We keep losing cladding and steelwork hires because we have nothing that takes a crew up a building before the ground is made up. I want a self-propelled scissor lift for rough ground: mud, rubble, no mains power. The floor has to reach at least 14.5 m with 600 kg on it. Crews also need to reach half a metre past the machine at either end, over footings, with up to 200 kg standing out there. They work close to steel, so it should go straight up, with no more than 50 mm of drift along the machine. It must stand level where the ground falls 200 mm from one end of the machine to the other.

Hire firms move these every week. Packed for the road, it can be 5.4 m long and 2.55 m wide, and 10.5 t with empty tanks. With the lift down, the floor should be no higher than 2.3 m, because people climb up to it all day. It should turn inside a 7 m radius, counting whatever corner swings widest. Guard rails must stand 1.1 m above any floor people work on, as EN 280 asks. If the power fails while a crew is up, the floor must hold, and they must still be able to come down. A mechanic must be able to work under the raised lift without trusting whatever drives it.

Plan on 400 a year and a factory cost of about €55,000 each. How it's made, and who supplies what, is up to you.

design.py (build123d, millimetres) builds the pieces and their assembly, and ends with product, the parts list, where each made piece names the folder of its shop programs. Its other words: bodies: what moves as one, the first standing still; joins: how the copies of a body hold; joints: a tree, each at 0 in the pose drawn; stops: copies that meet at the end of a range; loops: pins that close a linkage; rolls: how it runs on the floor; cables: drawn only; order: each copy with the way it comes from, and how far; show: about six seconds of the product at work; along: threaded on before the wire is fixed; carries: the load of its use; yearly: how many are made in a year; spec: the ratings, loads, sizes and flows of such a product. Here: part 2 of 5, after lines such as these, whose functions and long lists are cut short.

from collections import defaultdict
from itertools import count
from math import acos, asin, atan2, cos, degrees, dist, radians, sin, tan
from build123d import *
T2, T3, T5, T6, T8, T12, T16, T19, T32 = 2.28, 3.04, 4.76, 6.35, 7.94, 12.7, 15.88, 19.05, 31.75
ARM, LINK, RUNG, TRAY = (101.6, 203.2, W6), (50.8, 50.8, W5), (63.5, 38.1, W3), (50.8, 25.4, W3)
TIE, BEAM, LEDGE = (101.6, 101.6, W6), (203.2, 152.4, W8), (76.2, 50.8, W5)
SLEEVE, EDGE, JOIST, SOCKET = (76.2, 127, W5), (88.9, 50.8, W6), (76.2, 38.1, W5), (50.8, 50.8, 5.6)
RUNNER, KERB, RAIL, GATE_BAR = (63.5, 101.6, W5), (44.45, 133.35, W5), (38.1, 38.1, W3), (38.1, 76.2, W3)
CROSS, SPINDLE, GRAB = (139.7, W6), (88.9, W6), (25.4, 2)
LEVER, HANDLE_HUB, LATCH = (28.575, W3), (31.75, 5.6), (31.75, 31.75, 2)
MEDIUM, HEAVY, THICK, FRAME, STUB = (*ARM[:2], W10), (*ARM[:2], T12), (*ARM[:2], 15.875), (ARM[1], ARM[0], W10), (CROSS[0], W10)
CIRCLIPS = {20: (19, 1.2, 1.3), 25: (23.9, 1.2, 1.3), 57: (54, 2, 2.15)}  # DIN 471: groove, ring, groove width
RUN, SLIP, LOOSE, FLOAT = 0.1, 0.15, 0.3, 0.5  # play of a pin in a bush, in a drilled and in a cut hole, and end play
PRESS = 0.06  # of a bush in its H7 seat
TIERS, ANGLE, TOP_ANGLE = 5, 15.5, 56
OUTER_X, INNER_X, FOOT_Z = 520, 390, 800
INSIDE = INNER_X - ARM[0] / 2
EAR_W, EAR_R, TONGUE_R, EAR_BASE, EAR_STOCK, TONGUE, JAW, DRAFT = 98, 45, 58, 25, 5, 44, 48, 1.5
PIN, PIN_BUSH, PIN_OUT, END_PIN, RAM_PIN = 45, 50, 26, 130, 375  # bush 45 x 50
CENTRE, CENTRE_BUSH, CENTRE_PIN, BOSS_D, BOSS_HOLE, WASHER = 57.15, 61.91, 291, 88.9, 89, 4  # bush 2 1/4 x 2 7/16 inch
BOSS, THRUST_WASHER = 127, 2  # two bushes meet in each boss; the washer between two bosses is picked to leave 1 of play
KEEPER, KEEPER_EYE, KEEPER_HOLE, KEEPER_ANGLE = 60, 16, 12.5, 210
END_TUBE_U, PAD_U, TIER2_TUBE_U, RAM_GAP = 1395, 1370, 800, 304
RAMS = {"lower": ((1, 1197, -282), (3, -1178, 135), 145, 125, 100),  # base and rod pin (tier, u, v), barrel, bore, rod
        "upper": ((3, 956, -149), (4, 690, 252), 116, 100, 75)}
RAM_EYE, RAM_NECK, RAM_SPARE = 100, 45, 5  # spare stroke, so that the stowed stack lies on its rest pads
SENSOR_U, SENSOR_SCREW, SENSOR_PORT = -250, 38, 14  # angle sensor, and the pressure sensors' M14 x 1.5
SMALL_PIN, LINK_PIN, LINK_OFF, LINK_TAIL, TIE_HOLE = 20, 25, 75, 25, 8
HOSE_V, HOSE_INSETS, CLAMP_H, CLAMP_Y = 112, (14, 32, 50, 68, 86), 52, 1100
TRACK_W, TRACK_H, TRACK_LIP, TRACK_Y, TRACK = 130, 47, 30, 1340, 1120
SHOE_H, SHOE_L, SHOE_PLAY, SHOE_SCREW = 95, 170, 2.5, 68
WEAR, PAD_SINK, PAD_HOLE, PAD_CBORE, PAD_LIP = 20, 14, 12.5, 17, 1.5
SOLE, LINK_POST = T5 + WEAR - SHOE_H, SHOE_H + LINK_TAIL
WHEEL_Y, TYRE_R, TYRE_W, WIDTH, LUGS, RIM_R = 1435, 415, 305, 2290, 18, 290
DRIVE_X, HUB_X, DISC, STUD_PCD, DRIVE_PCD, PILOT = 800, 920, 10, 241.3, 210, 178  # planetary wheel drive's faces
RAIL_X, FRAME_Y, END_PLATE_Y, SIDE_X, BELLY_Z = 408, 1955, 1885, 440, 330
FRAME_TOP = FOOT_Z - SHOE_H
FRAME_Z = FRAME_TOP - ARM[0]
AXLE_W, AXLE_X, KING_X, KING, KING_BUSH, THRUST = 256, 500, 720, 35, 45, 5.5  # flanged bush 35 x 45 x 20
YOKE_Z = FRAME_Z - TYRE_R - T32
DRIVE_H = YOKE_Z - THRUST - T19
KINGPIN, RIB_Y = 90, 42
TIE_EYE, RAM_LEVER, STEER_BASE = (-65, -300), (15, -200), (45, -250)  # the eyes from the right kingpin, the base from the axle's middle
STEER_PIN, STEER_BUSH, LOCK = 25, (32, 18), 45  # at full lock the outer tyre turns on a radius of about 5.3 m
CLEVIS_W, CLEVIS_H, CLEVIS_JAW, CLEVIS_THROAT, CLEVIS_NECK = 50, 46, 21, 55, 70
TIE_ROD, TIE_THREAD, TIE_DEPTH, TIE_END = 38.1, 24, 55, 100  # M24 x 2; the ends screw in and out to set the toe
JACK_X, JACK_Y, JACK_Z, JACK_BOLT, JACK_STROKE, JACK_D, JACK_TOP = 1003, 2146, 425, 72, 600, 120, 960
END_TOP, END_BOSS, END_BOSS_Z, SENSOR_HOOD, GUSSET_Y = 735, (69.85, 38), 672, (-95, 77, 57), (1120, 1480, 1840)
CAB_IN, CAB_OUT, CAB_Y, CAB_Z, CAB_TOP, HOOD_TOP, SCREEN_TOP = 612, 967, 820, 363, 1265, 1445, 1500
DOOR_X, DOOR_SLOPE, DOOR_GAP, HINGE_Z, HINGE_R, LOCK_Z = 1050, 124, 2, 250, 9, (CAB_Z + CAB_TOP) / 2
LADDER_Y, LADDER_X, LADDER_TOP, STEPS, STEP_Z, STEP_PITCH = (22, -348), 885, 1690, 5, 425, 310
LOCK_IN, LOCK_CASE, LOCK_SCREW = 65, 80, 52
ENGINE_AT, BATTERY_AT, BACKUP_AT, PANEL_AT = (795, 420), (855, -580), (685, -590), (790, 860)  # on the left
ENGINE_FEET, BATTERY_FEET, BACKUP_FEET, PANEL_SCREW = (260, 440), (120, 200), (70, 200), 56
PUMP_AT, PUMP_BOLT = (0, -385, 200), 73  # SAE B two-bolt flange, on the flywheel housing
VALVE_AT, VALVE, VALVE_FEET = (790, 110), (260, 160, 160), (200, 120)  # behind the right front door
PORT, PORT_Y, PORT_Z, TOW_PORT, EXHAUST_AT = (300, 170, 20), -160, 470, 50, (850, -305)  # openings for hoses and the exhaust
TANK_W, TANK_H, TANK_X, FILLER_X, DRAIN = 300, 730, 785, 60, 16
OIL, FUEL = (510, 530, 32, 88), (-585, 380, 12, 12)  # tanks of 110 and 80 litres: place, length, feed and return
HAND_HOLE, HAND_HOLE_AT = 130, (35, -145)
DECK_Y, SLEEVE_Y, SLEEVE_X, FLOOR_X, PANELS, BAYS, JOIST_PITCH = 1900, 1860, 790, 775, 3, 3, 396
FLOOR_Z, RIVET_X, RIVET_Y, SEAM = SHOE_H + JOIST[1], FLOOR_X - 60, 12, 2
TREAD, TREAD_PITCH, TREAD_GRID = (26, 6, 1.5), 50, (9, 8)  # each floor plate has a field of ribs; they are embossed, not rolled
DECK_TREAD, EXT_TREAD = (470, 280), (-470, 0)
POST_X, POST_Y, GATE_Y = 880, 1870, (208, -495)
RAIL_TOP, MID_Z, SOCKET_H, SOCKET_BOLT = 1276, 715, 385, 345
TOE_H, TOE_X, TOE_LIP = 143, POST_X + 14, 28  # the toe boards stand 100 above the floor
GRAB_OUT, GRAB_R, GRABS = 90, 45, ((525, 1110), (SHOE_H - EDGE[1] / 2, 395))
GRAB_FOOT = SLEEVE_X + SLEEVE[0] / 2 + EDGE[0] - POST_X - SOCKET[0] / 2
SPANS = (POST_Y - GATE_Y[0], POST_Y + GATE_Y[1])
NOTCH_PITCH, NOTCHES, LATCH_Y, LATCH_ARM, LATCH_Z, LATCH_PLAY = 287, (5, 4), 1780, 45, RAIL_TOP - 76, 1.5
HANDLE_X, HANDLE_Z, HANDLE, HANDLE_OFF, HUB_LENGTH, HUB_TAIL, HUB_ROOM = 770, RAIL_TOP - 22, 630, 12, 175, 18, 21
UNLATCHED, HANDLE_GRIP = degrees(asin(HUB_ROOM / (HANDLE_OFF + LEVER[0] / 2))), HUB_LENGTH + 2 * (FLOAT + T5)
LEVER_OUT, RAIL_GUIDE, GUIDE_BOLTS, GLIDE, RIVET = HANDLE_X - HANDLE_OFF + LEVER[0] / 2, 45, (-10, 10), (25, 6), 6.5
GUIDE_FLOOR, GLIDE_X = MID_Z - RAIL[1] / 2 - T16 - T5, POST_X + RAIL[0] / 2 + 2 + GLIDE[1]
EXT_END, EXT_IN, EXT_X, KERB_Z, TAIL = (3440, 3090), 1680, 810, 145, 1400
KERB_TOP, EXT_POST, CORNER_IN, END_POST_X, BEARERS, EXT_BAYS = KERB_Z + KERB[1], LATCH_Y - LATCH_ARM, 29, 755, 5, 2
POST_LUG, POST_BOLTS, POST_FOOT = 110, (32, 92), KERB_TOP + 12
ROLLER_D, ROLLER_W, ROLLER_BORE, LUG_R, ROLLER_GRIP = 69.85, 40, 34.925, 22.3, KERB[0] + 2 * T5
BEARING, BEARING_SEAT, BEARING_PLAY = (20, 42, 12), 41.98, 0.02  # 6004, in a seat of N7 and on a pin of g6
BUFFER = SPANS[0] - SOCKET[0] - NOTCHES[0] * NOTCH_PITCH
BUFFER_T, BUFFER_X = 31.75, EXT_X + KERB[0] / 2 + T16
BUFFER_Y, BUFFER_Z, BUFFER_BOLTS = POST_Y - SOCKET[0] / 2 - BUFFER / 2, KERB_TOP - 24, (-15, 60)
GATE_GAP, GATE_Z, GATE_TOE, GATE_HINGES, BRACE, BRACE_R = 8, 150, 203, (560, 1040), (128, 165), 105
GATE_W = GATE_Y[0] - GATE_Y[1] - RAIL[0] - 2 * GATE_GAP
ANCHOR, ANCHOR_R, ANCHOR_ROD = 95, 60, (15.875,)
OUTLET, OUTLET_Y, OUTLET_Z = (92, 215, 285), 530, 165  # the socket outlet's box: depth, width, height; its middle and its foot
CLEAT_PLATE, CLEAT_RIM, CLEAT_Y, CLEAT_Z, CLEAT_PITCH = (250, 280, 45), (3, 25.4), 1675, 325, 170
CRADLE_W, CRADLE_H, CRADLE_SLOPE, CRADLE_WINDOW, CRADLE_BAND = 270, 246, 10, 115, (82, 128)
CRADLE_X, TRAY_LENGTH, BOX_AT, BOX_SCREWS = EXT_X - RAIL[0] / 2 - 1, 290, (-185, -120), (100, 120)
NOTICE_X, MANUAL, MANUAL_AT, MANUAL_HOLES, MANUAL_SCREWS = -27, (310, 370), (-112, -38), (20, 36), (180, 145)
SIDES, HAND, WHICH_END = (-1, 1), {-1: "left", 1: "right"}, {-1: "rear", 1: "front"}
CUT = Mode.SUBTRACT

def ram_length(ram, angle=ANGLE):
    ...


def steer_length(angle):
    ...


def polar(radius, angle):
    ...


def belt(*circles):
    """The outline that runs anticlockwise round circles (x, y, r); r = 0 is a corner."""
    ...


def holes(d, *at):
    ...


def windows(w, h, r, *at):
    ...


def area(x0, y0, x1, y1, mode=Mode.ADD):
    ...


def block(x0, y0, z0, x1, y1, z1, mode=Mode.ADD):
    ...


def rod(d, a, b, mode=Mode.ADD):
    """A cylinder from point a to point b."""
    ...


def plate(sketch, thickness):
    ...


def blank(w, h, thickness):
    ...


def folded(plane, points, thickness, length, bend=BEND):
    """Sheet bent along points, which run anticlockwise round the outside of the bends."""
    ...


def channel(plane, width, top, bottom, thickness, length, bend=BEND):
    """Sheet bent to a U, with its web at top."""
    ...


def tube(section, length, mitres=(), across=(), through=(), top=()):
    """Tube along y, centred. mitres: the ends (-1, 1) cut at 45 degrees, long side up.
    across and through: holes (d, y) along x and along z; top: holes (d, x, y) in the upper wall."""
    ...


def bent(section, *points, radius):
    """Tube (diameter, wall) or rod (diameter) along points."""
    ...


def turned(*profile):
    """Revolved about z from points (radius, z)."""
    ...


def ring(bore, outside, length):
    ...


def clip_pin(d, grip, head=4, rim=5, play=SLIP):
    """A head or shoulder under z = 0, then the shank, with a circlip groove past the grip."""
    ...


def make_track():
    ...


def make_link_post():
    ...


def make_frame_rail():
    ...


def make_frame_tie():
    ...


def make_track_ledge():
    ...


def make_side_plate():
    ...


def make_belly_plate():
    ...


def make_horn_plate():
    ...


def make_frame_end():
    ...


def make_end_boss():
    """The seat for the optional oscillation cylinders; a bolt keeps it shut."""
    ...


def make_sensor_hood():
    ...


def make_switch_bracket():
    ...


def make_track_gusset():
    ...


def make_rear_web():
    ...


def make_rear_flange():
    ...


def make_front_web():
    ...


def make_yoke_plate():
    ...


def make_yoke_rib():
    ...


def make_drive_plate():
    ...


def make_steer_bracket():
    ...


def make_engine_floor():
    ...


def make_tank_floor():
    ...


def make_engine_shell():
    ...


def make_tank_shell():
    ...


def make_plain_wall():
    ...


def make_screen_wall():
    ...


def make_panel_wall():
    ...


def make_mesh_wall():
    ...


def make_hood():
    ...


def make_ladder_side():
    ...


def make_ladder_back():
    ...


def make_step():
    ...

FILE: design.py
def make_edge_cap():
    """Stiffens the tube's end under a corner socket."""
    with BuildSketch() as s:
        RectangleRounded(EDGE[0] - EDGE[2], EDGE[1] - EDGE[2], 1.5 * EDGE[2])
        holes(10, (0, -10))
    return plate(s, T6)

def make_post_gusset():
    """Under a post, in the corner between sleeve and edge tube."""
    w, h = EDGE[0] - 4, SLEEVE[1] - EDGE[1]
    with BuildSketch() as s:
        Polygon((0, 0), (0, 4 - h), (14, 4 - h), (w, -10), (w, 0), align=None)
    return plate(s, T6)


def floor_beam(section, length):
    return tube(section, length, top=[(RIVET, x * RIVET_Y, y * RIVET_X) for x in SIDES for y in (-1, 0, 1)])


def make_joist():
    return floor_beam(JOIST, 2 * FLOOR_X)


def rivet_rows(pitch, bays):
    return [(n - bays / 2) * pitch + (RIVET_Y if n < bays else -RIVET_Y) for n in range(bays + 1)]


def tread_grids():
    """Two grids of ribs, one between the other and square to it: (angle, columns, rows)."""
    return (45, *TREAD_GRID), (-45, *[n - 1 for n in TREAD_GRID])


def tread_plate(pitch, bays, field):
    """Spans so many bays between beams at this pitch."""
    length, width, height = TREAD
    with BuildPart() as rib:
        with BuildSketch():
            Rectangle(length + 2 * height, width + 2 * height)
        extrude(amount=height, taper=45)
    with BuildPart() as p:
        with BuildSketch():
            Rectangle(2 * FLOOR_X, bays * pitch - SEAM)
            holes(RIVET + 1, *[(x * RIVET_X, y) for x in (-1, 0, 1) for y in rivet_rows(pitch, bays)])
        extrude(amount=T5)
        for z, mode in (T5, Mode.ADD), (0, CUT):
            with Locations(*[at * Pos(*field, z) * Rot(Z=angle) for angle, *grid in tread_grids() for at in GridLocations(TREAD_PITCH, TREAD_PITCH, *grid)]):
                add(rib.part, mode=mode)
    return p.part


def make_deck_floor():
    return tread_plate(JOIST_PITCH, BAYS, DECK_TREAD)


def make_socket():
    return tube(SOCKET, SOCKET_H, across=[(9, SOCKET_BOLT - SOCKET_H / 2)])


def make_post():
    length = RAIL_TOP - SHOE_H
    return tube(RAIL, length, [1], across=[(9, SOCKET_BOLT - length / 2)])


def make_long_top_rail():
    return tube(RAIL, SPANS[0] + RAIL[0], SIDES)


def make_short_top_rail():
    return tube(RAIL, SPANS[1] + RAIL[0], SIDES)


def make_long_mid_rail():
    return tube(RAIL, SPANS[0] - RAIL[0])


def make_short_mid_rail():
    return tube(RAIL, SPANS[1] - RAIL[0])


def toe_board(end):
    """Its outer face is x = 0; the top edge is folded in and down."""
    return folded(Plane.XZ, [(0, 0), (0, TOE_H), (-TOE_LIP, TOE_H), (-TOE_LIP, TOE_H - 22)], T2, SPANS[end] - SOCKET[0])


def make_long_toe_board():
    return toe_board(0)


def make_outlet_toe_board():
    y = OUTLET_Y - (GATE_Y[0] + POST_Y) / 2 - 25
    with BuildPart() as p:
        add(toe_board(0))
        for d, z in (16, 92), (25, 62):
            rod(d, (0, y, z), (-T2, y, z), CUT)
    return p.part


def make_short_toe_board():
    return toe_board(1)


def notched_strip(end):
    top = LATCH_Z + LATCH[1] / 2 + LATCH_PLAY
    with BuildSketch() as s:
        area(POST_Y - SPANS[end] + RAIL[0] / 2, LATCH_Z - 22, POST_Y - RAIL[0] / 2, RAIL_TOP - RAIL[1])
        windows(LATCH[0] + 2 * LATCH_PLAY, 80, 5, *[(LATCH_Y - n * NOTCH_PITCH, top - 40) for n in range(NOTCHES[end] + 1)])
        fillet(s.vertices().group_by(Axis.Y)[0], 10)
    return plate(s, T5)


def make_long_strip():
    return notched_strip(0)


def make_short_strip():
    return notched_strip(1)


def grab_handle(height, foot=0):
    return bent(GRAB, (0, 0, height), (GRAB_OUT, 0, height), (GRAB_OUT, 0, 0), (foot, 0, 0), radius=GRAB_R)


def make_upper_grab():
    return grab_handle(GRABS[0][1] - GRABS[0][0])


def make_lower_grab():
    return grab_handle(GRABS[1][1] - GRABS[1][0], GRAB_FOOT)


def make_grab_rung():
    with BuildPart() as p:
        rod(ANCHOR_ROD[0], (0, 0, 0), (GRAB_OUT - GRAB[0] / 2, 0, 0))
    return p.part


def make_roller_lug():
    with BuildSketch() as s:
        add(belt((0, 0, LUG_R), (110, -LUG_R, 0), (110, LUG_R, 0)))
        holes(SMALL_PIN + LOOSE, (0, 0))
    return plate(s, T5)


def make_roller():
    """About its middle."""
    bore, seat, r, w = ROLLER_BORE / 2, BEARING_SEAT / 2, ROLLER_D / 2, ROLLER_W / 2
    half_profile = [(bore, w - BEARING[2]), (seat, w - BEARING[2]), (seat, w), (r, w)]
    return turned(*[(x, -z) for x, z in half_profile], *half_profile[::-1])


def make_clevis_pin():
    return clip_pin(SMALL_PIN, ROLLER_GRIP, play=BEARING_PLAY)


def make_handle_pin():
    return clip_pin(SMALL_PIN, HANDLE_GRIP)


def make_end_plate():
    x, low = EXT_X + 30, -40
    with BuildSketch() as s:
        area(-x, low, x, KERB_TOP)
        chamfer(s.vertices().group_by(Axis.Y)[0], 55)
    return plate(s, T5)


def make_long_runner():
    return tube(RUNNER, EXT_END[0] - TAIL)


def make_short_runner():
    return tube(RUNNER, EXT_END[1] - TAIL)


def make_long_kerb():
    return tube(KERB, EXT_END[0] - EXT_IN)


def make_short_kerb():
    return tube(KERB, EXT_END[1] - EXT_IN)


def buffer_bar(height, hole, thickness):
    with BuildSketch() as s:
        Rectangle(BUFFER, height)
        holes(hole, *[(y, 0) for y in BUFFER_BOLTS])
    return plate(s, thickness)


def make_buffer():
    return buffer_bar(25.4, 11, BUFFER_T)


def make_buffer_pad():
    return buffer_bar(38.1, 10, T16)


def make_bearer():
    return floor_beam(TRAY, 2 * EXT_X - KERB[0])


def make_end_tube():
    return tube(RAIL, 2 * EXT_X - KERB[0])


def bearer_pitch(end):
    return (EXT_END[end] - EXT_IN - 140) / (BEARERS - 1)


def make_long_floor():
    return tread_plate(bearer_pitch(0), EXT_BAYS, EXT_TREAD)


def make_short_floor():
    return tread_plate(bearer_pitch(1), EXT_BAYS, EXT_TREAD)


def post_lug(hole):
    with BuildSketch() as s:
        area(-RAIL[0] / 2, 0, RAIL[0] / 2, POST_LUG)
        fillet(s.vertices().group_by(Axis.Y)[-1], 12)
        holes(hole, *[(0, z) for z in POST_BOLTS])
    return plate(s, T8)


def make_post_lug():
    return post_lug(9)


def make_tapped_lug():
    return post_lug(8)


def make_corner_post():
    """It stands between two lugs; with the upper bolt drawn it folds inward on the lower one."""
    middle = (RAIL_TOP + POST_FOOT) / 2
    return tube(RAIL, RAIL_TOP - POST_FOOT, [1], through=[(9, KERB_TOP + z - middle) for z in POST_BOLTS])


def side_rail(end):
    return EXT_END[end] - CORNER_IN - EXT_POST + RAIL[0]


def make_long_side_top():
    return tube(RAIL, side_rail(0), SIDES)


def make_short_side_top():
    return tube(RAIL, side_rail(1), SIDES)


def make_long_side_mid():
    return tube(RAIL, side_rail(0) - 2 * RAIL[0])


def make_short_side_mid():
    return tube(RAIL, side_rail(1) - 2 * RAIL[0])


def make_end_top():
    return tube(RAIL, 2 * END_POST_X + RAIL[0], SIDES)


def make_end_mid():
    return tube(RAIL, 2 * END_POST_X - RAIL[0])


def make_anchor():
    return bent(ANCHOR_ROD, (0, 0, ANCHOR), (0, ANCHOR, ANCHOR), (0, ANCHOR, 0), radius=ANCHOR_R)

def make_outlet_box():
    """Open toward the deck, which is at -y; the holes take a socket outlet."""
    depth, width, height = OUTLET
    with BuildPart() as p:
        add(channel(Plane.XY, width, depth, 0, T3, height))
        for x, z in (0, 100), (0, 40), (-35, -10), (35, -10):
            rod(8, (x, depth - T3, z), (x, depth, z), CUT)
    return p.part


def make_outlet_lid():
    with BuildSketch() as s:
        RectangleRounded(OUTLET[1], OUTLET[0], 6)
    return plate(s, T3)


def make_cleat_plate():
    width, height, r = CLEAT_PLATE
    with BuildSketch() as s:
        area(-width / 2, 0, width / 2, height)
        fillet(s.vertices().group_by(Axis.Y)[-1], r)
        holes(28, (BUFFER_Y + BUFFER_BOLTS[0] - CLEAT_Y, BUFFER_Z - SHOE_H))  # for the spanner of a buffer's bolt
    return plate(s, T3)


def make_cleat_rim():
    (width, height, r), (thickness, depth) = CLEAT_PLATE, CLEAT_RIM
    return channel(Plane.XY, width, height, TOE_H, thickness, depth, r / thickness - 1)


def make_stow_socket():
    return tube(RAIL, 95)


def make_handle_bracket():
    """About the handle's pivot, which lies along y; its edge at +x is welded to the top rail. Its roof stops the lifted handle."""
    x = EXT_X - RAIL[0] / 2 - HANDLE_X
    with BuildPart() as p:
        add(channel(Plane.YZ, HANDLE_GRIP, HUB_ROOM + T5, -x, T5, 2 * x))
        rod(SMALL_PIN + FLOAT, (0, -HANDLE_GRIP, 0), (0, HANDLE_GRIP, 0), CUT)
    return p.part


def make_handle_hub():
    return tube(HANDLE_HUB, HUB_LENGTH)


def make_handle():
    """Coped for its hub at +y. It hangs inward of the pivot, so that its weight keeps the latch in its notch."""
    with BuildPart() as p:
        add(tube(LEVER, HANDLE))
        rod(HANDLE_HUB[0], (HANDLE_OFF, HANDLE / 2, -LEVER[0]), (HANDLE_OFF, HANDLE / 2, LEVER[0]), CUT)
    return p.part


def make_handle_brace():
    run, drop = BRACE
    return bent(GRAB, (0, 0, -drop), (0, run, -drop), (0, run, 0), radius=BRACE_R)


def make_handle_latch():
    return tube(LATCH, POST_X + RAIL[0] / 2 - LEVER_OUT)


def make_rail_guide():
    """Screwed under an extension's mid rail, it hooks round the fixed one. The handle rests against its inner leg."""
    out = GLIDE_X + T5
    with BuildPart() as p:
        add(folded(Plane.XZ, [(LEVER_OUT, MID_Z + 55), (LEVER_OUT, GUIDE_FLOOR), (out, GUIDE_FLOOR), (out, MID_Z + 25)], T5, RAIL_GUIDE))
        rod(8, (GLIDE_X, 0, MID_Z), (out, 0, MID_Z), CUT)
        for x in GUIDE_BOLTS:
            rod(9, (EXT_X + x, 0, GUIDE_FLOOR), (EXT_X + x, 0, MID_Z), CUT)
    return p.part


def make_guide_pad():
    with BuildSketch() as s:
        Rectangle(44, RAIL_GUIDE)
        holes(8, *[(x, 0) for x in GUIDE_BOLTS])
    return plate(s, T16)


def make_gate_stile():
    return tube(RAIL, RAIL_TOP - GATE_Z, [1])


def make_gate_top():
    return tube(RAIL, GATE_W, SIDES)


def make_gate_bar():
    return tube(GATE_BAR, GATE_W - 2 * RAIL[0])


def make_gate_stop():
    return blank(70, 60, T5)


def make_notice_panel():
    with BuildSketch() as s:
        Rectangle(545, RAIL_TOP - 1.5 * RAIL[1] - MID_Z)
        with Locations(Vector(MANUAL_AT) + MANUAL_HOLES), GridLocations(*MANUAL_SCREWS, 2, 2):
            Circle(3.3, mode=CUT)
    return plate(s, T2)


def make_manual_plate():
    with BuildSketch() as s:
        RectangleRounded(*MANUAL, 20)
        with Locations(MANUAL_HOLES), GridLocations(*MANUAL_SCREWS, 2, 2):
            Circle(3.3, mode=CUT)
    return plate(s, T3)


def cradle_cheek(*top):
    """A cheek's outline in (y, z) from the cradle's top corner: these corners, then its nose and the sloping foot."""
    toe = Vector(0, -CRADLE_H) - polar(TRAY_LENGTH + T3, CRADLE_SLOPE)
    with BuildSketch() as s:
        Polygon(*top, (-312, -180), toe, (0, -CRADLE_H), align=None)
    return s


def make_control_cradle():
    """The back and the right cheek, which fill the corner of the rails; two windows run round the bend."""
    upper, lower = CRADLE_BAND
    with BuildPart() as p:
        with Locations((0, 0, -CRADLE_H / 2)):
            add(folded(Plane.XY, [(0, -CRADLE_WINDOW), (0, 0), (-CRADLE_W, 0)], T3, CRADLE_H))
        with BuildSketch(Plane.YZ):
            add(cradle_cheek((0, 0), (-220, 0), (-225, -100)).sketch)
            area(-CRADLE_WINDOW, -2 * CRADLE_H, 0, 0, CUT)
            holes(40, (-210, -156), *[(-202 + n * 52, -214) for n in (-1, 0, 1)])
            holes(12, (-192, -77))
            windows(10, 112, 4, (-165, -100))
        extrude(amount=-T3)
        for plane in Plane.YZ, Plane.XZ:
            with BuildSketch(plane), Locations((0, CRADLE_H / 2 - upper), (0, -CRADLE_H / 2 - lower)):
                RectangleRounded(2 * CRADLE_WINDOW, CRADLE_H, 8)
            extrude(amount=3 * T3, both=True, mode=CUT)
    return p.part


def make_cradle_cheek():
    return plate(cradle_cheek((0, -103), (-88, -103), (-260, -132)), T3)


def make_cradle_tray():
    with BuildSketch() as s:
        area(-CRADLE_W - T3, -TRAY_LENGTH - T3, 0, -1)
        with Locations(BOX_AT), GridLocations(*BOX_SCREWS, 2, 2):
            Circle(3.3, mode=CUT)
    return plate(s, T3)


# ---------------------------------------------------------------- bought parts

def bolt(d, length, across, height, sides=6):
    with BuildPart() as p:
        with BuildSketch():
            RegularPolygon(across / 2, sides, major_radius=False) if sides else Circle(across / 2)
        extrude(amount=height)
        rod(d, (0, 0, 0), (0, 0, -length))
    return p.part


def nut(d, across, height):
    with BuildPart() as p:
        with BuildSketch():
            RegularPolygon(across / 2, 6, major_radius=False)
            holes(d, (0, 0))
        extrude(amount=height)
    return p.part


def lock_nut(d, across, height, overall):
    with BuildPart() as p:
        add(nut(d, across, height))
        add(ring(d, 0.9 * across, overall))
    return p.part


def circlip(d):
    groove, thickness, _ = CIRCLIPS[d]
    with BuildPart() as p:
        add(ring(groove, d + 11, thickness))
        block(0, -1, 0, d, 1, thickness, CUT)
    return p.part


def make_keeper():
    with BuildPart() as p:
        rod(12, (-32, 0, KEEPER_EYE / 2), (KEEPER, 0, KEEPER_EYE / 2))
        rod(24, (KEEPER, 0, 0), (KEEPER, 0, KEEPER_EYE))
        rod(10.5, (KEEPER, 0, 0), (KEEPER, 0, KEEPER_EYE), CUT)
    return p.part


def ram_eye():
    """About its pin, which lies along x; the shank runs toward +y."""
    w = RAM_GAP / 2 - 2 * FLOAT
    with BuildPart() as p:
        rod(RAM_EYE - 4, (0, 0, 0), (0, RAM_NECK, 0))
        rod(RAM_EYE, (-w, 0, 0), (w, 0, 0))
        rod(PIN, (-w, 0, 0), (w, 0, 0), CUT)
    return p.part


def clevis():
    """Lies like ram_eye."""
    h, w = CLEVIS_H / 2, CLEVIS_W / 2
    with BuildPart() as p:
        block(-h, 0, -w, h, CLEVIS_NECK, w)
        rod(CLEVIS_W, (-h, 0, 0), (h, 0, 0))
        block(-CLEVIS_JAW / 2, -w, -w, CLEVIS_JAW / 2, CLEVIS_THROAT, w, CUT)
        rod(STEER_PIN, (-h, 0, 0), (h, 0, 0), CUT)
    return p.part


def barrel(closed, stroke, d, bore, rod_d, end, neck):
    """Along +y from the base pin. The cap is 0.2 bores thick and the piston 0.8; what the stroke leaves is the gland."""
    with BuildPart() as p:
        rod(d, (0, neck, 0), (0, closed - neck - 20, 0))
        add(end)
        rod(bore, (0, neck + 0.2 * bore, 0), (0, neck + bore + stroke, 0), CUT)
        rod(rod_d, (0, neck + bore, 0), (0, closed, 0), CUT)
    return p.part


def piston_rod(closed, bore, rod_d, end, neck):
    """Along -y from the rod's pin."""
    piston = neck + bore - closed
    with BuildPart() as p:
        rod(rod_d - 0.1, (0, piston, 0), (0, -neck, 0))
        rod(bore - 0.1, (0, piston - 0.8 * bore, 0), (0, piston, 0))
        add(end, rotation=(0, 0, 180))
    return p.part


def ram_valve(ram):
    """Where the holding valve's block begins on the barrel."""
    return ram_length(ram, 0) / 3 - 200


def ram_port():
    """Of the load sensor, on the lower cylinder's valve."""
    return facing((-22, ram_valve("lower") + 100, RAMS["lower"][2] / 2 + 25), Y)


def ram_barrel(ram):
    closed, (d, bore, rod_d), valve = ram_length(ram, 0) - RAM_SPARE, RAMS[ram][2:], ram_valve(ram)
    with BuildPart() as p:
        add(barrel(closed, ram_length(ram, TOP_ANGLE) - closed, d, bore, rod_d, ram_eye(), RAM_NECK))
        block(-40, valve, d / 2 - 5, 40, valve + 100, d / 2 + 45)
        rod(14, (0, valve, d / 2 + 5), (0, closed - 200, d / 2 + 5))
        if ram == "lower":
            rod(SENSOR_PORT, ram_port().position, ram_port().position - Y * 15, CUT)
    return p.part


def ram_rod(ram):
    return piston_rod(ram_length(ram, 0) - RAM_SPARE, *RAMS[ram][3:], ram_eye(), RAM_NECK)


def make_jack_barrel():
    with BuildPart() as p:
        rod(JACK_D, (0, 0, 0), (0, 0, 880))
        block(-40, -30, 880, 40, 30, JACK_TOP)
        rod(SENSOR_PORT, (0, 0, JACK_TOP), (0, 0, JACK_TOP - 15), CUT)
        block(-95, -95, -25, 95, 95, 0)
        rod(100, (0, 0, 100), (0, 0, 160 + JACK_STROKE), CUT)
        rod(80, (0, 0, -25), (0, 0, 100), CUT)
        with GridLocations(2 * JACK_BOLT, 2 * JACK_BOLT, 2, 2):
            Hole(8, 25)
    return p.part


def make_jack_leg():
    sole = BELLY_Z - JACK_Z
    return turned((0, sole), (127, sole), (127, sole + 16), (60, sole + 22), (50, sole + 50), (39.95, sole + 50), (39.95, 100 + JACK_STROKE),
                  (49.95, 100 + JACK_STROKE), (49.95, 160 + JACK_STROKE), (0, 160 + JACK_STROKE))


def make_pressure_sensor():
    with BuildPart() as p:
        add(bolt(SENSOR_PORT, 12, 22, 12))
        rod(20, (0, 0, 12), (0, 0, 50))
        rod(12, (0, 0, 50), (0, 0, 62))
    return p.part


def make_angle_sensor():
    """Its two plugs point to +y."""
    with BuildPart() as p:
        block(-48, -25, 0, 48, 25, 4)
        block(-26, -25, 4, 26, 25, 30)
        for s in SIDES:
            rod(12, (s * 12, 25, 16), (s * 12, 40, 16))
            rod(6.6, (s * SENSOR_SCREW, 0, 0), (s * SENSOR_SCREW, 0, 4), CUT)
    return p.part


def make_drive_spindle():
    """The fixed half of a wheel drive, with its motor; z runs outward from the mounting face."""
    with BuildPart() as p:
        add(turned((0, -180), (55, -180), (70, -150), (70, -30), (PILOT / 2 - 9.5, -30), (PILOT / 2 - 9.5, 0), (122, 0), (122, 32),
                   (90, 32), (90, 88), (60, 88), (60, 180), (70, 180), (70, 200), (0, 200)))
        with Locations((0, 0, 32)), PolarLocations(DRIVE_PCD / 2, 6, 30):
            Hole(8, 32)
    return p.part


def make_drive_hub():
    face = HUB_X - DRIVE_X
    with BuildPart() as p:
        add(turned((60.05, 88.2), (140, 88.2), (140, face), (101, face), (101, 265), (94, 272), (80, 272), (80, 268), (28, 268), (28, 280), (0, 280),
                   (0, 200.2), (70.2, 200.2), (70.2, 179.8), (60.05, 179.8)))
        for at in PolarLocations(STUD_PCD / 2, 9):
            rod(16, at.position + (0, 0, face), at.position + (0, 0, face + 36))
        for at in PolarLocations(55, 2):
            rod(22, at.position + (0, 0, 268), at.position + (0, 0, 274))
    return p.part


def make_rim():
    out, face = WIDTH / 2 - DRIVE_X, HUB_X - DRIVE_X
    back = out - TYRE_W
    with BuildPart() as p:
        add(turned((101.5, face), (248, face), (248, back + 20), (262, back + 5), (RIM_R, back + 5), (RIM_R, back + 15), (262, back + 25),
                   (262, out - 25), (RIM_R, out - 15), (RIM_R, out - 5), (262, out - 5), (248, out - 20), (248, face + DISC), (101.5, face + DISC)))
        with Locations((0, 0, face + DISC)), PolarLocations(STUD_PCD / 2, 9):
            Hole(8.5, DISC)
    return p.part


def make_tyre():
    """About its middle plane."""
    w, root = TYRE_W / 2, TYRE_R - 30
    with BuildPart() as p:
        for side in SIDES:
            with BuildSketch(Plane.YZ.offset(root - 45).rotated((0, 0, (side + 1) * 90 / LUGS)), mode=Mode.PRIVATE) as lug:
                Polygon(*[(y, side * z) for y, z in [(-38, w), (-38, 75), (5, -12), (62, -12), (36, 80), (36, w)][::side]], align=None)
            bar = extrude(lug.sketch, 80, dir=polar(1, (side + 1) * 90 / LUGS), mode=Mode.PRIVATE)
            with PolarLocations(0, LUGS):
                add(bar)
        add(turned((262, 25 - w), (RIM_R, 15 - w), (RIM_R + 1, 5 - w), (310, -w), (350, 8 - w), (root - 8, 30 - w), (root, -60),
                   (root, 60), (root - 8, w - 30), (350, w - 8), (310, w), (RIM_R + 1, w - 5), (RIM_R, w - 15), (262, w - 25)))
        add(turned((200, -w), (TYRE_R - 28, -w), (TYRE_R - 8, 18 - w), (TYRE_R, -70), (TYRE_R, 70), (TYRE_R - 8, w - 18), (TYRE_R - 28, w), (200, w)),
            mode=Mode.INTERSECT)
    return p.part


def hinge_leaf(side, width, loose_pin=False):
    """Half of a weld-on hinge about z; its leaf lies on the plane y = -HINGE_R and runs toward side * x."""
    with BuildPart() as p:
        block(side * (HINGE_R + 1), -HINGE_R, -55, side * width, 4 - HINGE_R, 55)
        for z0, z1 in [(-55, -20.7), (20.7, 55)] if side < 0 else [(-20, 20)]:
            rod(2 * HINGE_R - 1, (0, 0, z0), (0, 0, z1))
            block(0, 0.5 - HINGE_R, z0, side * (HINGE_R + 2), 4 - HINGE_R, z1)
        rod(8 if side < 0 else 8.2, (0, 0, -55), (0, 0, 55), CUT if side > 0 or loose_pin else Mode.ADD)
    return p.part


def make_hinge_pin():
    return turned((0, -55), (4, -55), (4, 40), (4.04, 40), (4.04, 55), (5.5, 55), (5.5, 58), (0, 58))  # knurled under its head


def make_roller_bearing():
    with BuildPart() as p:
        add(ring(*BEARING))
        chamfer(p.edges().filter_by(GeomType.CIRCLE), 0.6)
    return p.part


def make_roller_shim():
    return ring(SMALL_PIN, 28, 2)


def make_glide():
    d, height = GLIDE
    return turned((0, -8), (4, -8), (4, 0), (d / 2, 0), (d / 2, height - 2), (d / 2 - 2, height), (0, height))


def make_cable_cleat():
    """Its foot lies on z = 0; the cable runs along x."""
    with BuildPart() as p:
        block(-22, -25, 0, 22, 25, 26)
        chamfer(p.edges().filter_by(Axis.X).group_by(Axis.Z)[-1], 8)
        rod(11, (-22, 0, 13), (22, 0, 13), CUT)
    return p.part


def make_pad_sleeve():
    z = PAD_SINK - WEAR
    return turned((4.2, z), (6, z), (6, 0), (8, 0), (8, PAD_LIP), (4.2, PAD_LIP))


def make_hose_clamp():
    """Its foot lies on x = 0; the hoses run along y at z = 0."""
    with BuildPart() as p:
        block(-6, -15, -CLAMP_H, 0, 15, 0)
        block(-HOSE_INSETS[-1] - 14, -15, -14, 0, 15, 14)
        for x in HOSE_INSETS:
            rod(17, (-x, -15, 0), (-x, 15, 0), CUT)
    return p.part


def grommet(opening):
    """Lines an opening below z = 0, with its lip above."""
    with BuildPart() as p:
        extrude(opening, -15)
        extrude(offset(opening, 5, mode=Mode.PRIVATE), 3)
        extrude(offset(opening, -4, mode=Mode.PRIVATE), 15, both=True, mode=CUT)
    return p.part


def make_port_grommet():
    return grommet(RectangleRounded(*PORT))


def make_round_grommet():
    return grommet(Circle(TOW_PORT / 2))


def dip_pipe(d):
    return turned((d / 2 - 2, 40 - TANK_H), (d / 2, 40 - TANK_H), (d / 2, 0), (d / 2 + 7, 0), (d / 2 + 7, 35), (d / 2 - 2, 35))


def make_oil_pipe():
    return dip_pipe(OIL[2])


def make_fuel_pipe():
    return dip_pipe(FUEL[2])


def make_return_filter():
    r = OIL[3] / 2
    return turned((0, 80 - TANK_H), (16, 80 - TANK_H), (16, -260), (r, -250), (r, 0), (55, 0), (55, 60), (48, 60), (48, 75), (0, 75))


def make_tank_cover():
    r = HAND_HOLE / 2
    return turned((0, -T3), (r, -T3), (r, 0), (r + 17, 0), (r + 17, 16), (12, 22), (12, 32), (0, 32))


def make_drain_plug():
    with BuildPart() as p:
        add(bolt(DRAIN, 12, 17, 9))
        rod(21, (0, 0, 0), (0, 0, 3))
    return p.part


def on_pole(*studs):
    """Clamped on a battery's pole; its studs (x, d) stand 40 high."""
    with BuildPart() as p:
        block(-18, -18, 2, 100, 18, 20)
        rod(18, (0, 0, 0), (0, 0, 20), CUT)
        for x, d in studs:
            rod(d, (x, 0, 20), (x, 0, 40))
    return p.part


def make_fuse_block():
    return on_pole((45, 22), (82, 22))


def make_isolator():
    return on_pole((45, 34), (82, 10))


def make_lock_case():
    """z runs outward from the door's inner face."""
    with BuildPart() as p:
        with BuildSketch():
            RectangleRounded(LOCK_CASE, LOCK_CASE, 8)
        extrude(amount=8)
        block(-45, -62, -12, 45, 62, 0)
        block(-45, -45, -30, 45, 45, -12)
        rod(20.2, (0, 0, -30), (0, 0, 8), CUT)
        with Locations(*[(0, y * LOCK_SCREW) for y in SIDES]):
            Hole(3, 12)
    return p.part


def make_lock_cam():
    with BuildPart() as p:
        rod(20, (0, 0, -36), (0, 0, 9))
        rod(44, (0, 0, 8.2), (0, 0, 14))
        block(-6, -20, 14, 6, 20, 28)
        with BuildSketch(Plane.XY.offset(-30.2)):
            add(belt((0, 0, 16), (-LOCK_IN - 6, 0, 10)))
        extrude(amount=-6)
    return p.part


def make_latch_case():
    with BuildPart() as p:
        block(0, -32, 0, 120, 32, 28)
        block(0, -8.1, 0.9, 110, 8.1, 22.1, CUT)
        block(40, -6.1, 1, 85, 6.1, 28, CUT)
    return p.part


def make_latch_bolt():
    with BuildPart() as p:
        with BuildSketch(Plane.XZ):
            Polygon((-22, 1), (70, 1), (70, 22), (-2, 22), (-22, 2), align=None)  # the bevel is longer than the catch, so the gate latches as it shuts
        extrude(amount=8, both=True)
        rod(12, (46, 0, 5), (46, 0, 36))
        rod(26, (46, 0, 28.2), (46, 0, 44))
    return p.part


def on_feet(feet, w, length, h):
    """A unit's casing, with four M10 holes in its underside."""
    with BuildPart() as p:
        Box(w, length, h, align=(Align.CENTER, Align.CENTER, Align.MIN))
        fillet(p.edges().filter_by(Axis.Z), 10)
        for at in GridLocations(*feet, 2, 2):
            rod(10, at.position, at.position + (0, 0, 25), CUT)
    return p.part


def pump_bolts():
    return [facing((0, 0, s * PUMP_BOLT), -Y) for s in SIDES]


def make_engine():
    """Its service side is toward -x, and the radiator and oil cooler toward +y."""
    with BuildPart() as p:
        add(on_feet(ENGINE_FEET, 340, 520, 330))
        block(-130, -250, 330, 130, 250, 620)
        block(-80, -240, 620, 80, 240, 690)
        block(-245, -200, 200, -130, 200, 600)
        block(-170, 260, 150, 170, 385, 720)
        rod(150, (-40, -230, 760), (-40, 150, 760))
        rod(330, (0, -260, PUMP_AT[2]), PUMP_AT)
        for at in pump_bolts():
            rod(12, at.position + PUMP_AT, at.position + PUMP_AT + Y * 28, CUT)
    return p.part


def make_drive_pump():
    """About its flange; the gear pump rides on its tail."""
    with BuildPart() as p:
        with BuildSketch(Plane.XZ):
            add(belt((0, -PUMP_BOLT, 16), (0, 0, 60), (0, PUMP_BOLT, 16), (0, 0, 60)))
            holes(14, (0, -PUMP_BOLT), (0, PUMP_BOLT))
        extrude(amount=14)
        block(-80, -14, -52, 80, -200, 52)
        rod(100, (0, -200, 0), (0, -300, 0))
    return p.part


def make_backup_pump():
    with BuildPart() as p:
        add(on_feet(BACKUP_FEET, 110, 240, 40))
        rod(115, (0, -150, 90), (0, 90, 90))
        block(-40, 90, 50, 40, 170, 130)
        block(-30, -90, 140, 30, 0, 185)
    return p.part

def make_valve_block():
    with BuildPart() as p:
        add(on_feet(VALVE_FEET, *VALVE))
        for at in GridLocations(60, 70, 4, 2):
            rod(38, at.position + Z * VALVE[2], at.position + Z * (VALVE[2] + 70))
    return p.part


def make_battery():
    with BuildPart() as p:
        add(on_feet(BATTERY_FEET, 190, 330, 210))
        for s in SIDES:
            rod(18, (-50, s * 120, 210), (-50, s * 120, 230))
    return p.part


def make_ground_panel():
    """z runs from the wall that carries it; its face is toward -x."""
    with BuildPart() as p:
        block(-90, -150, 0, 60, 150, 300)
        for y, z, d in ((90, 80, 45), (90, 200, 30), (-80, 140, 30), (0, 80, 22), (0, 140, 22), (0, 200, 22)):
            rod(d, (-90, y, z), (-112, y, z))
        for y in SIDES:
            rod(6, (0, y * PANEL_SCREW, 0), (0, y * PANEL_SCREW, 16), CUT)
    return p.part


def make_control_box():
    """It stands low in the cradle, behind the left cheek"""
    with BuildPart() as p:
        block(-75, -85, 0, 75, 85, 70)
        fillet(p.edges().filter_by(Axis.Z), 12)
        add(turned((0, 70), (26, 70), (10, 95), (10, 105), (17, 115), (17, 150), (0, 156)).moved(Pos(-35, 35)))
        rod(40, (-35, -45, 70), (-35, -45, 95))
        for y in -45, 0, 45:
            rod(14, (35, y, 70), (35, y, 82))
        for at in GridLocations(*BOX_SCREWS, 2, 2):
            rod(6, at.position, at.position + Z * 16, CUT)
    return p.part


def make_prop_grip():
    return turned((0, -16), (5, -16), (5, 0), (16, 0), (16, 12), (11, 20), (11, 40), (19, 85), (16, 104), (0, 110))


def make_filler_cap():
    return turned((0, -400), (3, -400), (3, -T3), (25, -T3), (25, 0), (40, 0), (40, 40), (34, 46), (0, 46))


def make_lower_barrel():
    return ram_barrel("lower")


def make_lower_rod():
    return ram_rod("lower")


def make_upper_barrel():
    return ram_barrel("upper")


def make_upper_rod():
    return ram_rod("upper")


def outer_lock():
    """The outer wheel's angle while the inner one is at full lock."""
    far = Vector(2 * KING_X, 0) + Vector(TIE_EYE).rotate(Axis.Z, -LOCK)
    arm, tie = Vector(TIE_EYE).length, 2 * (KING_X + TIE_EYE[0])
    return degrees(acos((arm ** 2 + far.length ** 2 - tie ** 2) / (2 * arm * far.length)) - atan2(far.Y, far.X) - atan2(-TIE_EYE[1], -TIE_EYE[0]))


def make_steer_barrel():
    return barrel(steer_length(-LOCK), steer_length(outer_lock()) - steer_length(-LOCK), 64, 50, 25, clevis(), CLEVIS_NECK)


def make_steer_rod():
    return piston_rod(steer_length(-LOCK), 50, 25, clevis(), CLEVIS_NECK)


def make_tie_end():
    with BuildPart() as p:
        add(clevis())
        rod(TIE_THREAD, (0, CLEVIS_NECK, 0), (0, TIE_END + 40, 0))
    return p.part


def make_tie_nut():
    return nut(TIE_THREAD, 36, 12)


def make_steer_bush():
    return ring(STEER_PIN, STEER_BUSH[0] + PRESS, STEER_BUSH[1])


def make_hinge_leaf():
    return hinge_leaf(-1, 50, loose_pin=True)


def make_hinge_flap():
    with BuildPart() as p:
        add(hinge_leaf(1, 50))
        block(4 - HINGE_R, 5, -20, HINGE_R - 4, 22, 20)  # stops the door at 90 degrees, short of the tyre
    return p.part


def make_gate_leaf():
    return hinge_leaf(-1, 36)


def make_gate_flap():
    return hinge_leaf(1, 36)


def make_centre_bush():
    return ring(CENTRE, CENTRE_BUSH + PRESS, BOSS / 2)


def make_end_bush():
    return ring(PIN, PIN_BUSH + PRESS, TONGUE)


def make_king_bush():
    r, flange = (KING_BUSH + PRESS) / 2, THRUST - FLOAT
    return turned((KING / 2, flange - 20), (r, flange - 20), (r, 0), (30, 0), (30, flange), (KING / 2, flange))


def make_centre_washer():
    return ring(58, 90, WASHER)


def make_thrust_washer():
    return ring(58, BOSS_D, THRUST_WASHER)


def make_centre_clip():
    return circlip(round(CENTRE))


def make_pin_clip():
    return circlip(STEER_PIN)


def make_small_clip():
    return circlip(SMALL_PIN)


def make_keeper_bolt():
    return bolt(10, 35, 16, 6.4)


def make_buffer_bolt():
    return bolt(10, 45, 16, 6.4)


def make_engine_bolt():
    return bolt(10, 25, 16, 6.4)


def make_tank_bolt():
    return bolt(10, 20, 16, 6.4)


def make_cap_bolt():
    return bolt(10, 60, 16, 6.4)


def make_guard_bolt():
    return bolt(8, 16, 13, 5.3)


def make_post_bolt():
    return bolt(8, 65, 13, 5.3)


def make_lug_bolt():
    return bolt(8, 55, 13, 5.3)


def make_pump_bolt():
    return bolt(12, 35, 18, 7.5)


def make_jack_bolt():
    return bolt(16, 40, 24, 10)


def make_tow_bolt():
    return bolt(20, 70, 30, 12.5)


def make_drive_screw():
    return bolt(16, 50, 24, 10)


def make_pad_screw():
    return bolt(8, 20, 13, 8, 0)


def make_small_screw():
    return bolt(6, 12, 10.5, 3.3, 0)


def make_case_screw():
    return bolt(6, 16, 10.5, 3.3, 0)


def make_rivet():
    return bolt(RIVET, 15, 13, 2.5, 0)


def make_post_nut():
    return lock_nut(8, 13, 6.8, 9.2)


def make_small_nut():
    return lock_nut(6, 10, 5.2, 7)


def make_wheel_nut():
    return nut(16, 24, 14.8)


def make_tow_nut():
    return lock_nut(20, 30, 18, 24)


# ---------------------------------------------------------------- putting it together

LOW, HIGH = [ram_length("lower", angle) - ram_length("lower") for angle in (0, TOP_ANGLE)]
PLACES, BODIES = defaultdict(list), defaultdict(list)
JOINS, JOINTS, LOOPS, GROUPS = [], [], [], count(1)
X, Y, Z = Vector(1, 0, 0), Vector(0, 1, 0), Vector(0, 0, 1)
FAR = 5000
UP, DOWN = Z * FAR, Z * -FAR
HERE, SIDE, END = Location(), Plane.YZ.location, Plane.XZ.location  # a plate flat, along the machine, across it
ACROSS, UPRIGHT, OVER, ROUND = Rot(Z=90), Rot(X=90), Rot(X=180), Rot(Z=180)


def title(make):
    return make.__name__[5:].replace("_", " ").capitalize()


def copies(make):
    piece = make()
    return [place * piece for place in PLACES[make]]


def half(side):
    """The right or front half as it is, the other turned about z."""
    return ROUND if side < 0 else HERE


def facing(at, way):
    return Plane(at, z_dir=way).location


def from_to(a, b):
    """At a, with y toward b and x across the machine."""
    return Pos(a) * Rot(X=degrees(atan2(b.Z - a.Z, b.Y - a.Y)))


class Unit:
    """Copies that are put together in order. Places and ways are given in its frame; new copies belong to its body."""

    def __init__(self, body, frame=HERE, steps=None):
        self.body, self.frame, self.steps = body, frame, [] if steps is None else steps

    def at(self, frame=HERE, body=None):
        return Unit(body or self.body, self.frame * frame, self.steps)

    def aside(self, frame=HERE, body=None):
        return Unit(body or self.body, self.frame * frame)

    def point(self, *at):
        return (self.frame * Pos(*at)).position

    def spot(self, *at):
        return self.body, self.point(*at)

    def way(self, way):
        return self.point(way) - self.point(0, 0, 0)

    def enter(self, names, way, **more):
        """way: the direction that they come from, or moves from their place outward: the first in this frame, the others in the machine's."""
        move = {"path": [self.way(way[0]), *way[1:]]} if isinstance(way, list) else {"from": self.way(way), "travel": FAR}
        self.steps.append({"put": names, **move, **more})

    def place(self, make, place=HERE, *mates, join="weld"):
        PLACES[make].append(self.frame * place)
        name = f"{title(make)}-{len(PLACES[make])}"
        BODIES[self.body].append(name)
        JOINS.extend([name, mate, join] for mate in mates)
        return name

    def put(self, make, place, way, *mates, join="weld"):
        name = self.place(make, place, *mates, join=join)
        self.enter([name], way)
        return name

    def put_all(self, make, places, way):
        self.enter([self.place(make, place) for place in places], way)

    def take(self, unit, way, **more):
        name = f"{unit.body}, group {next(GROUPS)}"
        self.steps.append({"group": name, "steps": unit.steps})
        self.enter(["@" + name], way, **more)

    def joint(self, kind, on, axis=X, at=(0, 0, 0), **more):
        JOINTS.append({"name": self.body, "type": kind, "on": on, "moves": self.body, "at": self.point(*at), "axis": self.way(axis), **more})

    def loop(self, other, axis=X, at=(0, 0, 0)):
        LOOPS.append({"between": [self.body, other], "at": self.point(*at), "axis": self.way(axis)})

    def clip(self, make, pin, grip, way=Z):
        self.put(make, Pos(Z=grip + FLOAT + 0.05), way, pin, join="snap")

    def clipped_pin(self, make, clip, grip, pin_way=-Z, clip_way=Z):
        self.clip(clip, self.put(make, HERE, pin_way), grip, clip_way)

    def kept_pin(self, make, way=Z):
        self.put(make, HERE, way)
        self.put(make_keeper, HERE, [X * 120, self.way(Z) * FAR])
        self.put(make_keeper_bolt, Pos(KEEPER, 0, KEEPER_EYE), Z)


def outward(side, depth):
    """On the face of a centred plate that looks toward side * z."""
    return Pos(Z=side * depth / 2) * (OVER if side < 0 else HERE)


def build_frame(machine):
    belly = machine.put(make_belly_plate, Pos(Z=BELLY_Z + T6 / 2), Z)
    sides = {s: machine.put(make_side_plate, Pos(X=s * (SIDE_X + T12 / 2)) * SIDE, X * s, belly) for s in SIDES}
    webs, flanges = {}, {}
    for end, web, flange, z in (1, make_front_web, make_yoke_plate, YOKE_Z + T32 / 2), (-1, make_rear_web, make_rear_flange, DRIVE_H - T12 / 2):
        axle = machine.aside(Pos(0, end * WHEEL_Y, TYRE_R))
        low = axle.put(flange, Pos(Z=-z), Z)
        webs[end] = [axle.put(web, Pos(Y=end * s * (AXLE_W - T12) / 2) * END, Z, low) for s in SIDES]
        flanges[end] = axle.put(flange, Pos(Z=z), Z, *webs[end])
        if end > 0:
            axle.put(make_steer_bracket, Pos(Z=DRIVE_H + T19 / 2), -Y, webs[end][0])
        else:
            for s in SIDES:
                axle.put(make_drive_plate, Pos(X=s * (DRIVE_X - T19 / 2)) * SIDE, X * s, *webs[end])
        machine.take(axle, Y * end)
        JOINS.extend([webs[end][0], sides[s], "weld"] for s in SIDES)
    rails = []
    for s in SIDES:
        horns = [machine.put(make_horn_plate, Pos(X=s * (SIDE_X + T12 / 2)) * half(end) * SIDE, Y * end, webs[end][1]) for end in SIDES]
        rails.append(machine.put(make_frame_rail, Pos(s * RAIL_X, 0, FRAME_Z + ARM[0] / 2), Z, sides[s], flanges[1], *horns))
        for y in SIDES:
            machine.put(make_yoke_rib, Pos(Y=WHEEL_Y + y * RIB_Y) * half(s) * END, Z, rails[-1], flanges[1])
    tie = machine.put(make_frame_tie, Pos(Z=FRAME_TOP - TIE[1] / 2) * ACROSS, Z, *rails)
    for s, rail in zip(SIDES, rails):
        end_plate = machine.put(make_frame_end, Pos(Y=s * END_PLATE_Y) * END, Z, *rails)
        boss = machine.at(facing((0, s * (END_PLATE_Y - END_BOSS[1] / 2), END_BOSS_Z), Y * s))
        boss.put(make_end_boss, HERE, Z, end_plate)
        boss.put(make_tow_bolt, Pos(Z=END_BOSS[1]), Z)
        boss.put(make_tow_nut, OVER, [Z * -40, UP])
        if s < 0:
            machine.put(make_sensor_hood, Pos(SENSOR_HOOD[0], -END_PLATE_Y - T12 / 2, END_TOP + SENSOR_HOOD[2] / 2) * ROUND, Z, end_plate)
            machine.put(make_switch_bracket, Pos(SENSOR_HOOD[0] - 100, -END_PLATE_Y, END_TOP), Z, end_plate)
        ledge = machine.put(make_track_ledge, Pos(s * (RAIL_X + (ARM[1] + LEDGE[0]) / 2), -TRACK_Y, FRAME_TOP - LEDGE[1] / 2), Z, rail)
        track = machine.put(make_track, Pos(s * OUTER_X, -TRACK_Y, FRAME_TOP), Z, rail, ledge)
        for y in GUSSET_Y:
            machine.put(make_track_gusset, Pos(s * (OUTER_X - TRACK_W / 2), -y, FRAME_TOP) * half(s) * END, Z, rail, track)
        machine.put(make_track, Pos(s * INNER_X, TRACK_Y, FRAME_TOP), Z, rail)
        machine.put(make_link_post, Pos(s * (INSIDE - LINK_OFF + FLOAT + LINK[0] / 2), 0, FRAME_TOP + LINK_POST / 2) * UPRIGHT, Z, tie)
    machine.put(make_hose_clamp, Pos(RAIL_X - FRAME[0] / 2, CLAMP_Y, FRAME_TOP - 28), Z, rails[1])
    return sides


def build_cabinet(machine, s, side_plate):
    out, left = X * s, s < 0
    floor = machine.put(make_engine_floor if left else make_tank_floor, Pos(Z=CAB_Z - T8 / 2) * Rot(Y=180 * left), out, side_plate)
    shell = machine.put(make_engine_shell if left else make_tank_shell, HERE, out, floor)
    walls = [machine.put(make, Pos(Y=end * (CAB_Y - T3 / 2)) * half(s) * END, out, floor, shell, side_plate)
             for end, make in zip((1, -1), (make_screen_wall, make_panel_wall) if left else (make_plain_wall, make_mesh_wall))]
    ladder, w = machine.aside(Pos(Y=sum(LADDER_Y) / 2) * half(s)), LADDER_Y[0] - LADDER_Y[1]
    back = ladder.put(make_ladder_back, Pos(LADDER_X + T2 / 2, 0, LOCK_Z) * SIDE, X)
    cheeks = [ladder.put(make_ladder_side, Pos(Y=y * (w - T6) / 2) * END, Y * y, back) for y in SIDES]
    for n in range(STEPS):
        ladder.put(make_step, Pos(DOOR_X - 55, 0, STEP_Z + n * STEP_PITCH), X, *cheeks)
    machine.take(ladder, out)
    JOINS.extend([cheek, mate, "weld"] for cheek in cheeks for mate in (floor, shell))
    if left:
        machine.put(make_hood, Pos(Y=(CAB_Y - T3 + LADDER_Y[0]) / 2) * ROUND, Z, shell, walls[0])
    for end, wall in zip((1, -1), walls):
        for at in door_hinges():
            machine.at(door_place(s, end)).put(make_hinge_leaf, at, [Y * 30, out * FAR], wall)


def door_place(s, end):
    return Plane((0, end * (CAB_Y - T3), LOCK_Z), x_dir=X * s, z_dir=Z * s * end).location


def door_hinges():
    return [Pos(CAB_OUT + DOOR_GAP / 2, T3 + HINGE_R, z * HINGE_Z) for z in SIDES]


def battery_pole(s):
    """Plus for s = 1."""
    return Pos(-BATTERY_AT[0] - 50, BATTERY_AT[1] + s * 120, CAB_Z + 210)


def pump_place():
    return Pos(-ENGINE_AT[0], ENGINE_AT[1], CAB_Z) * Pos(PUMP_AT)
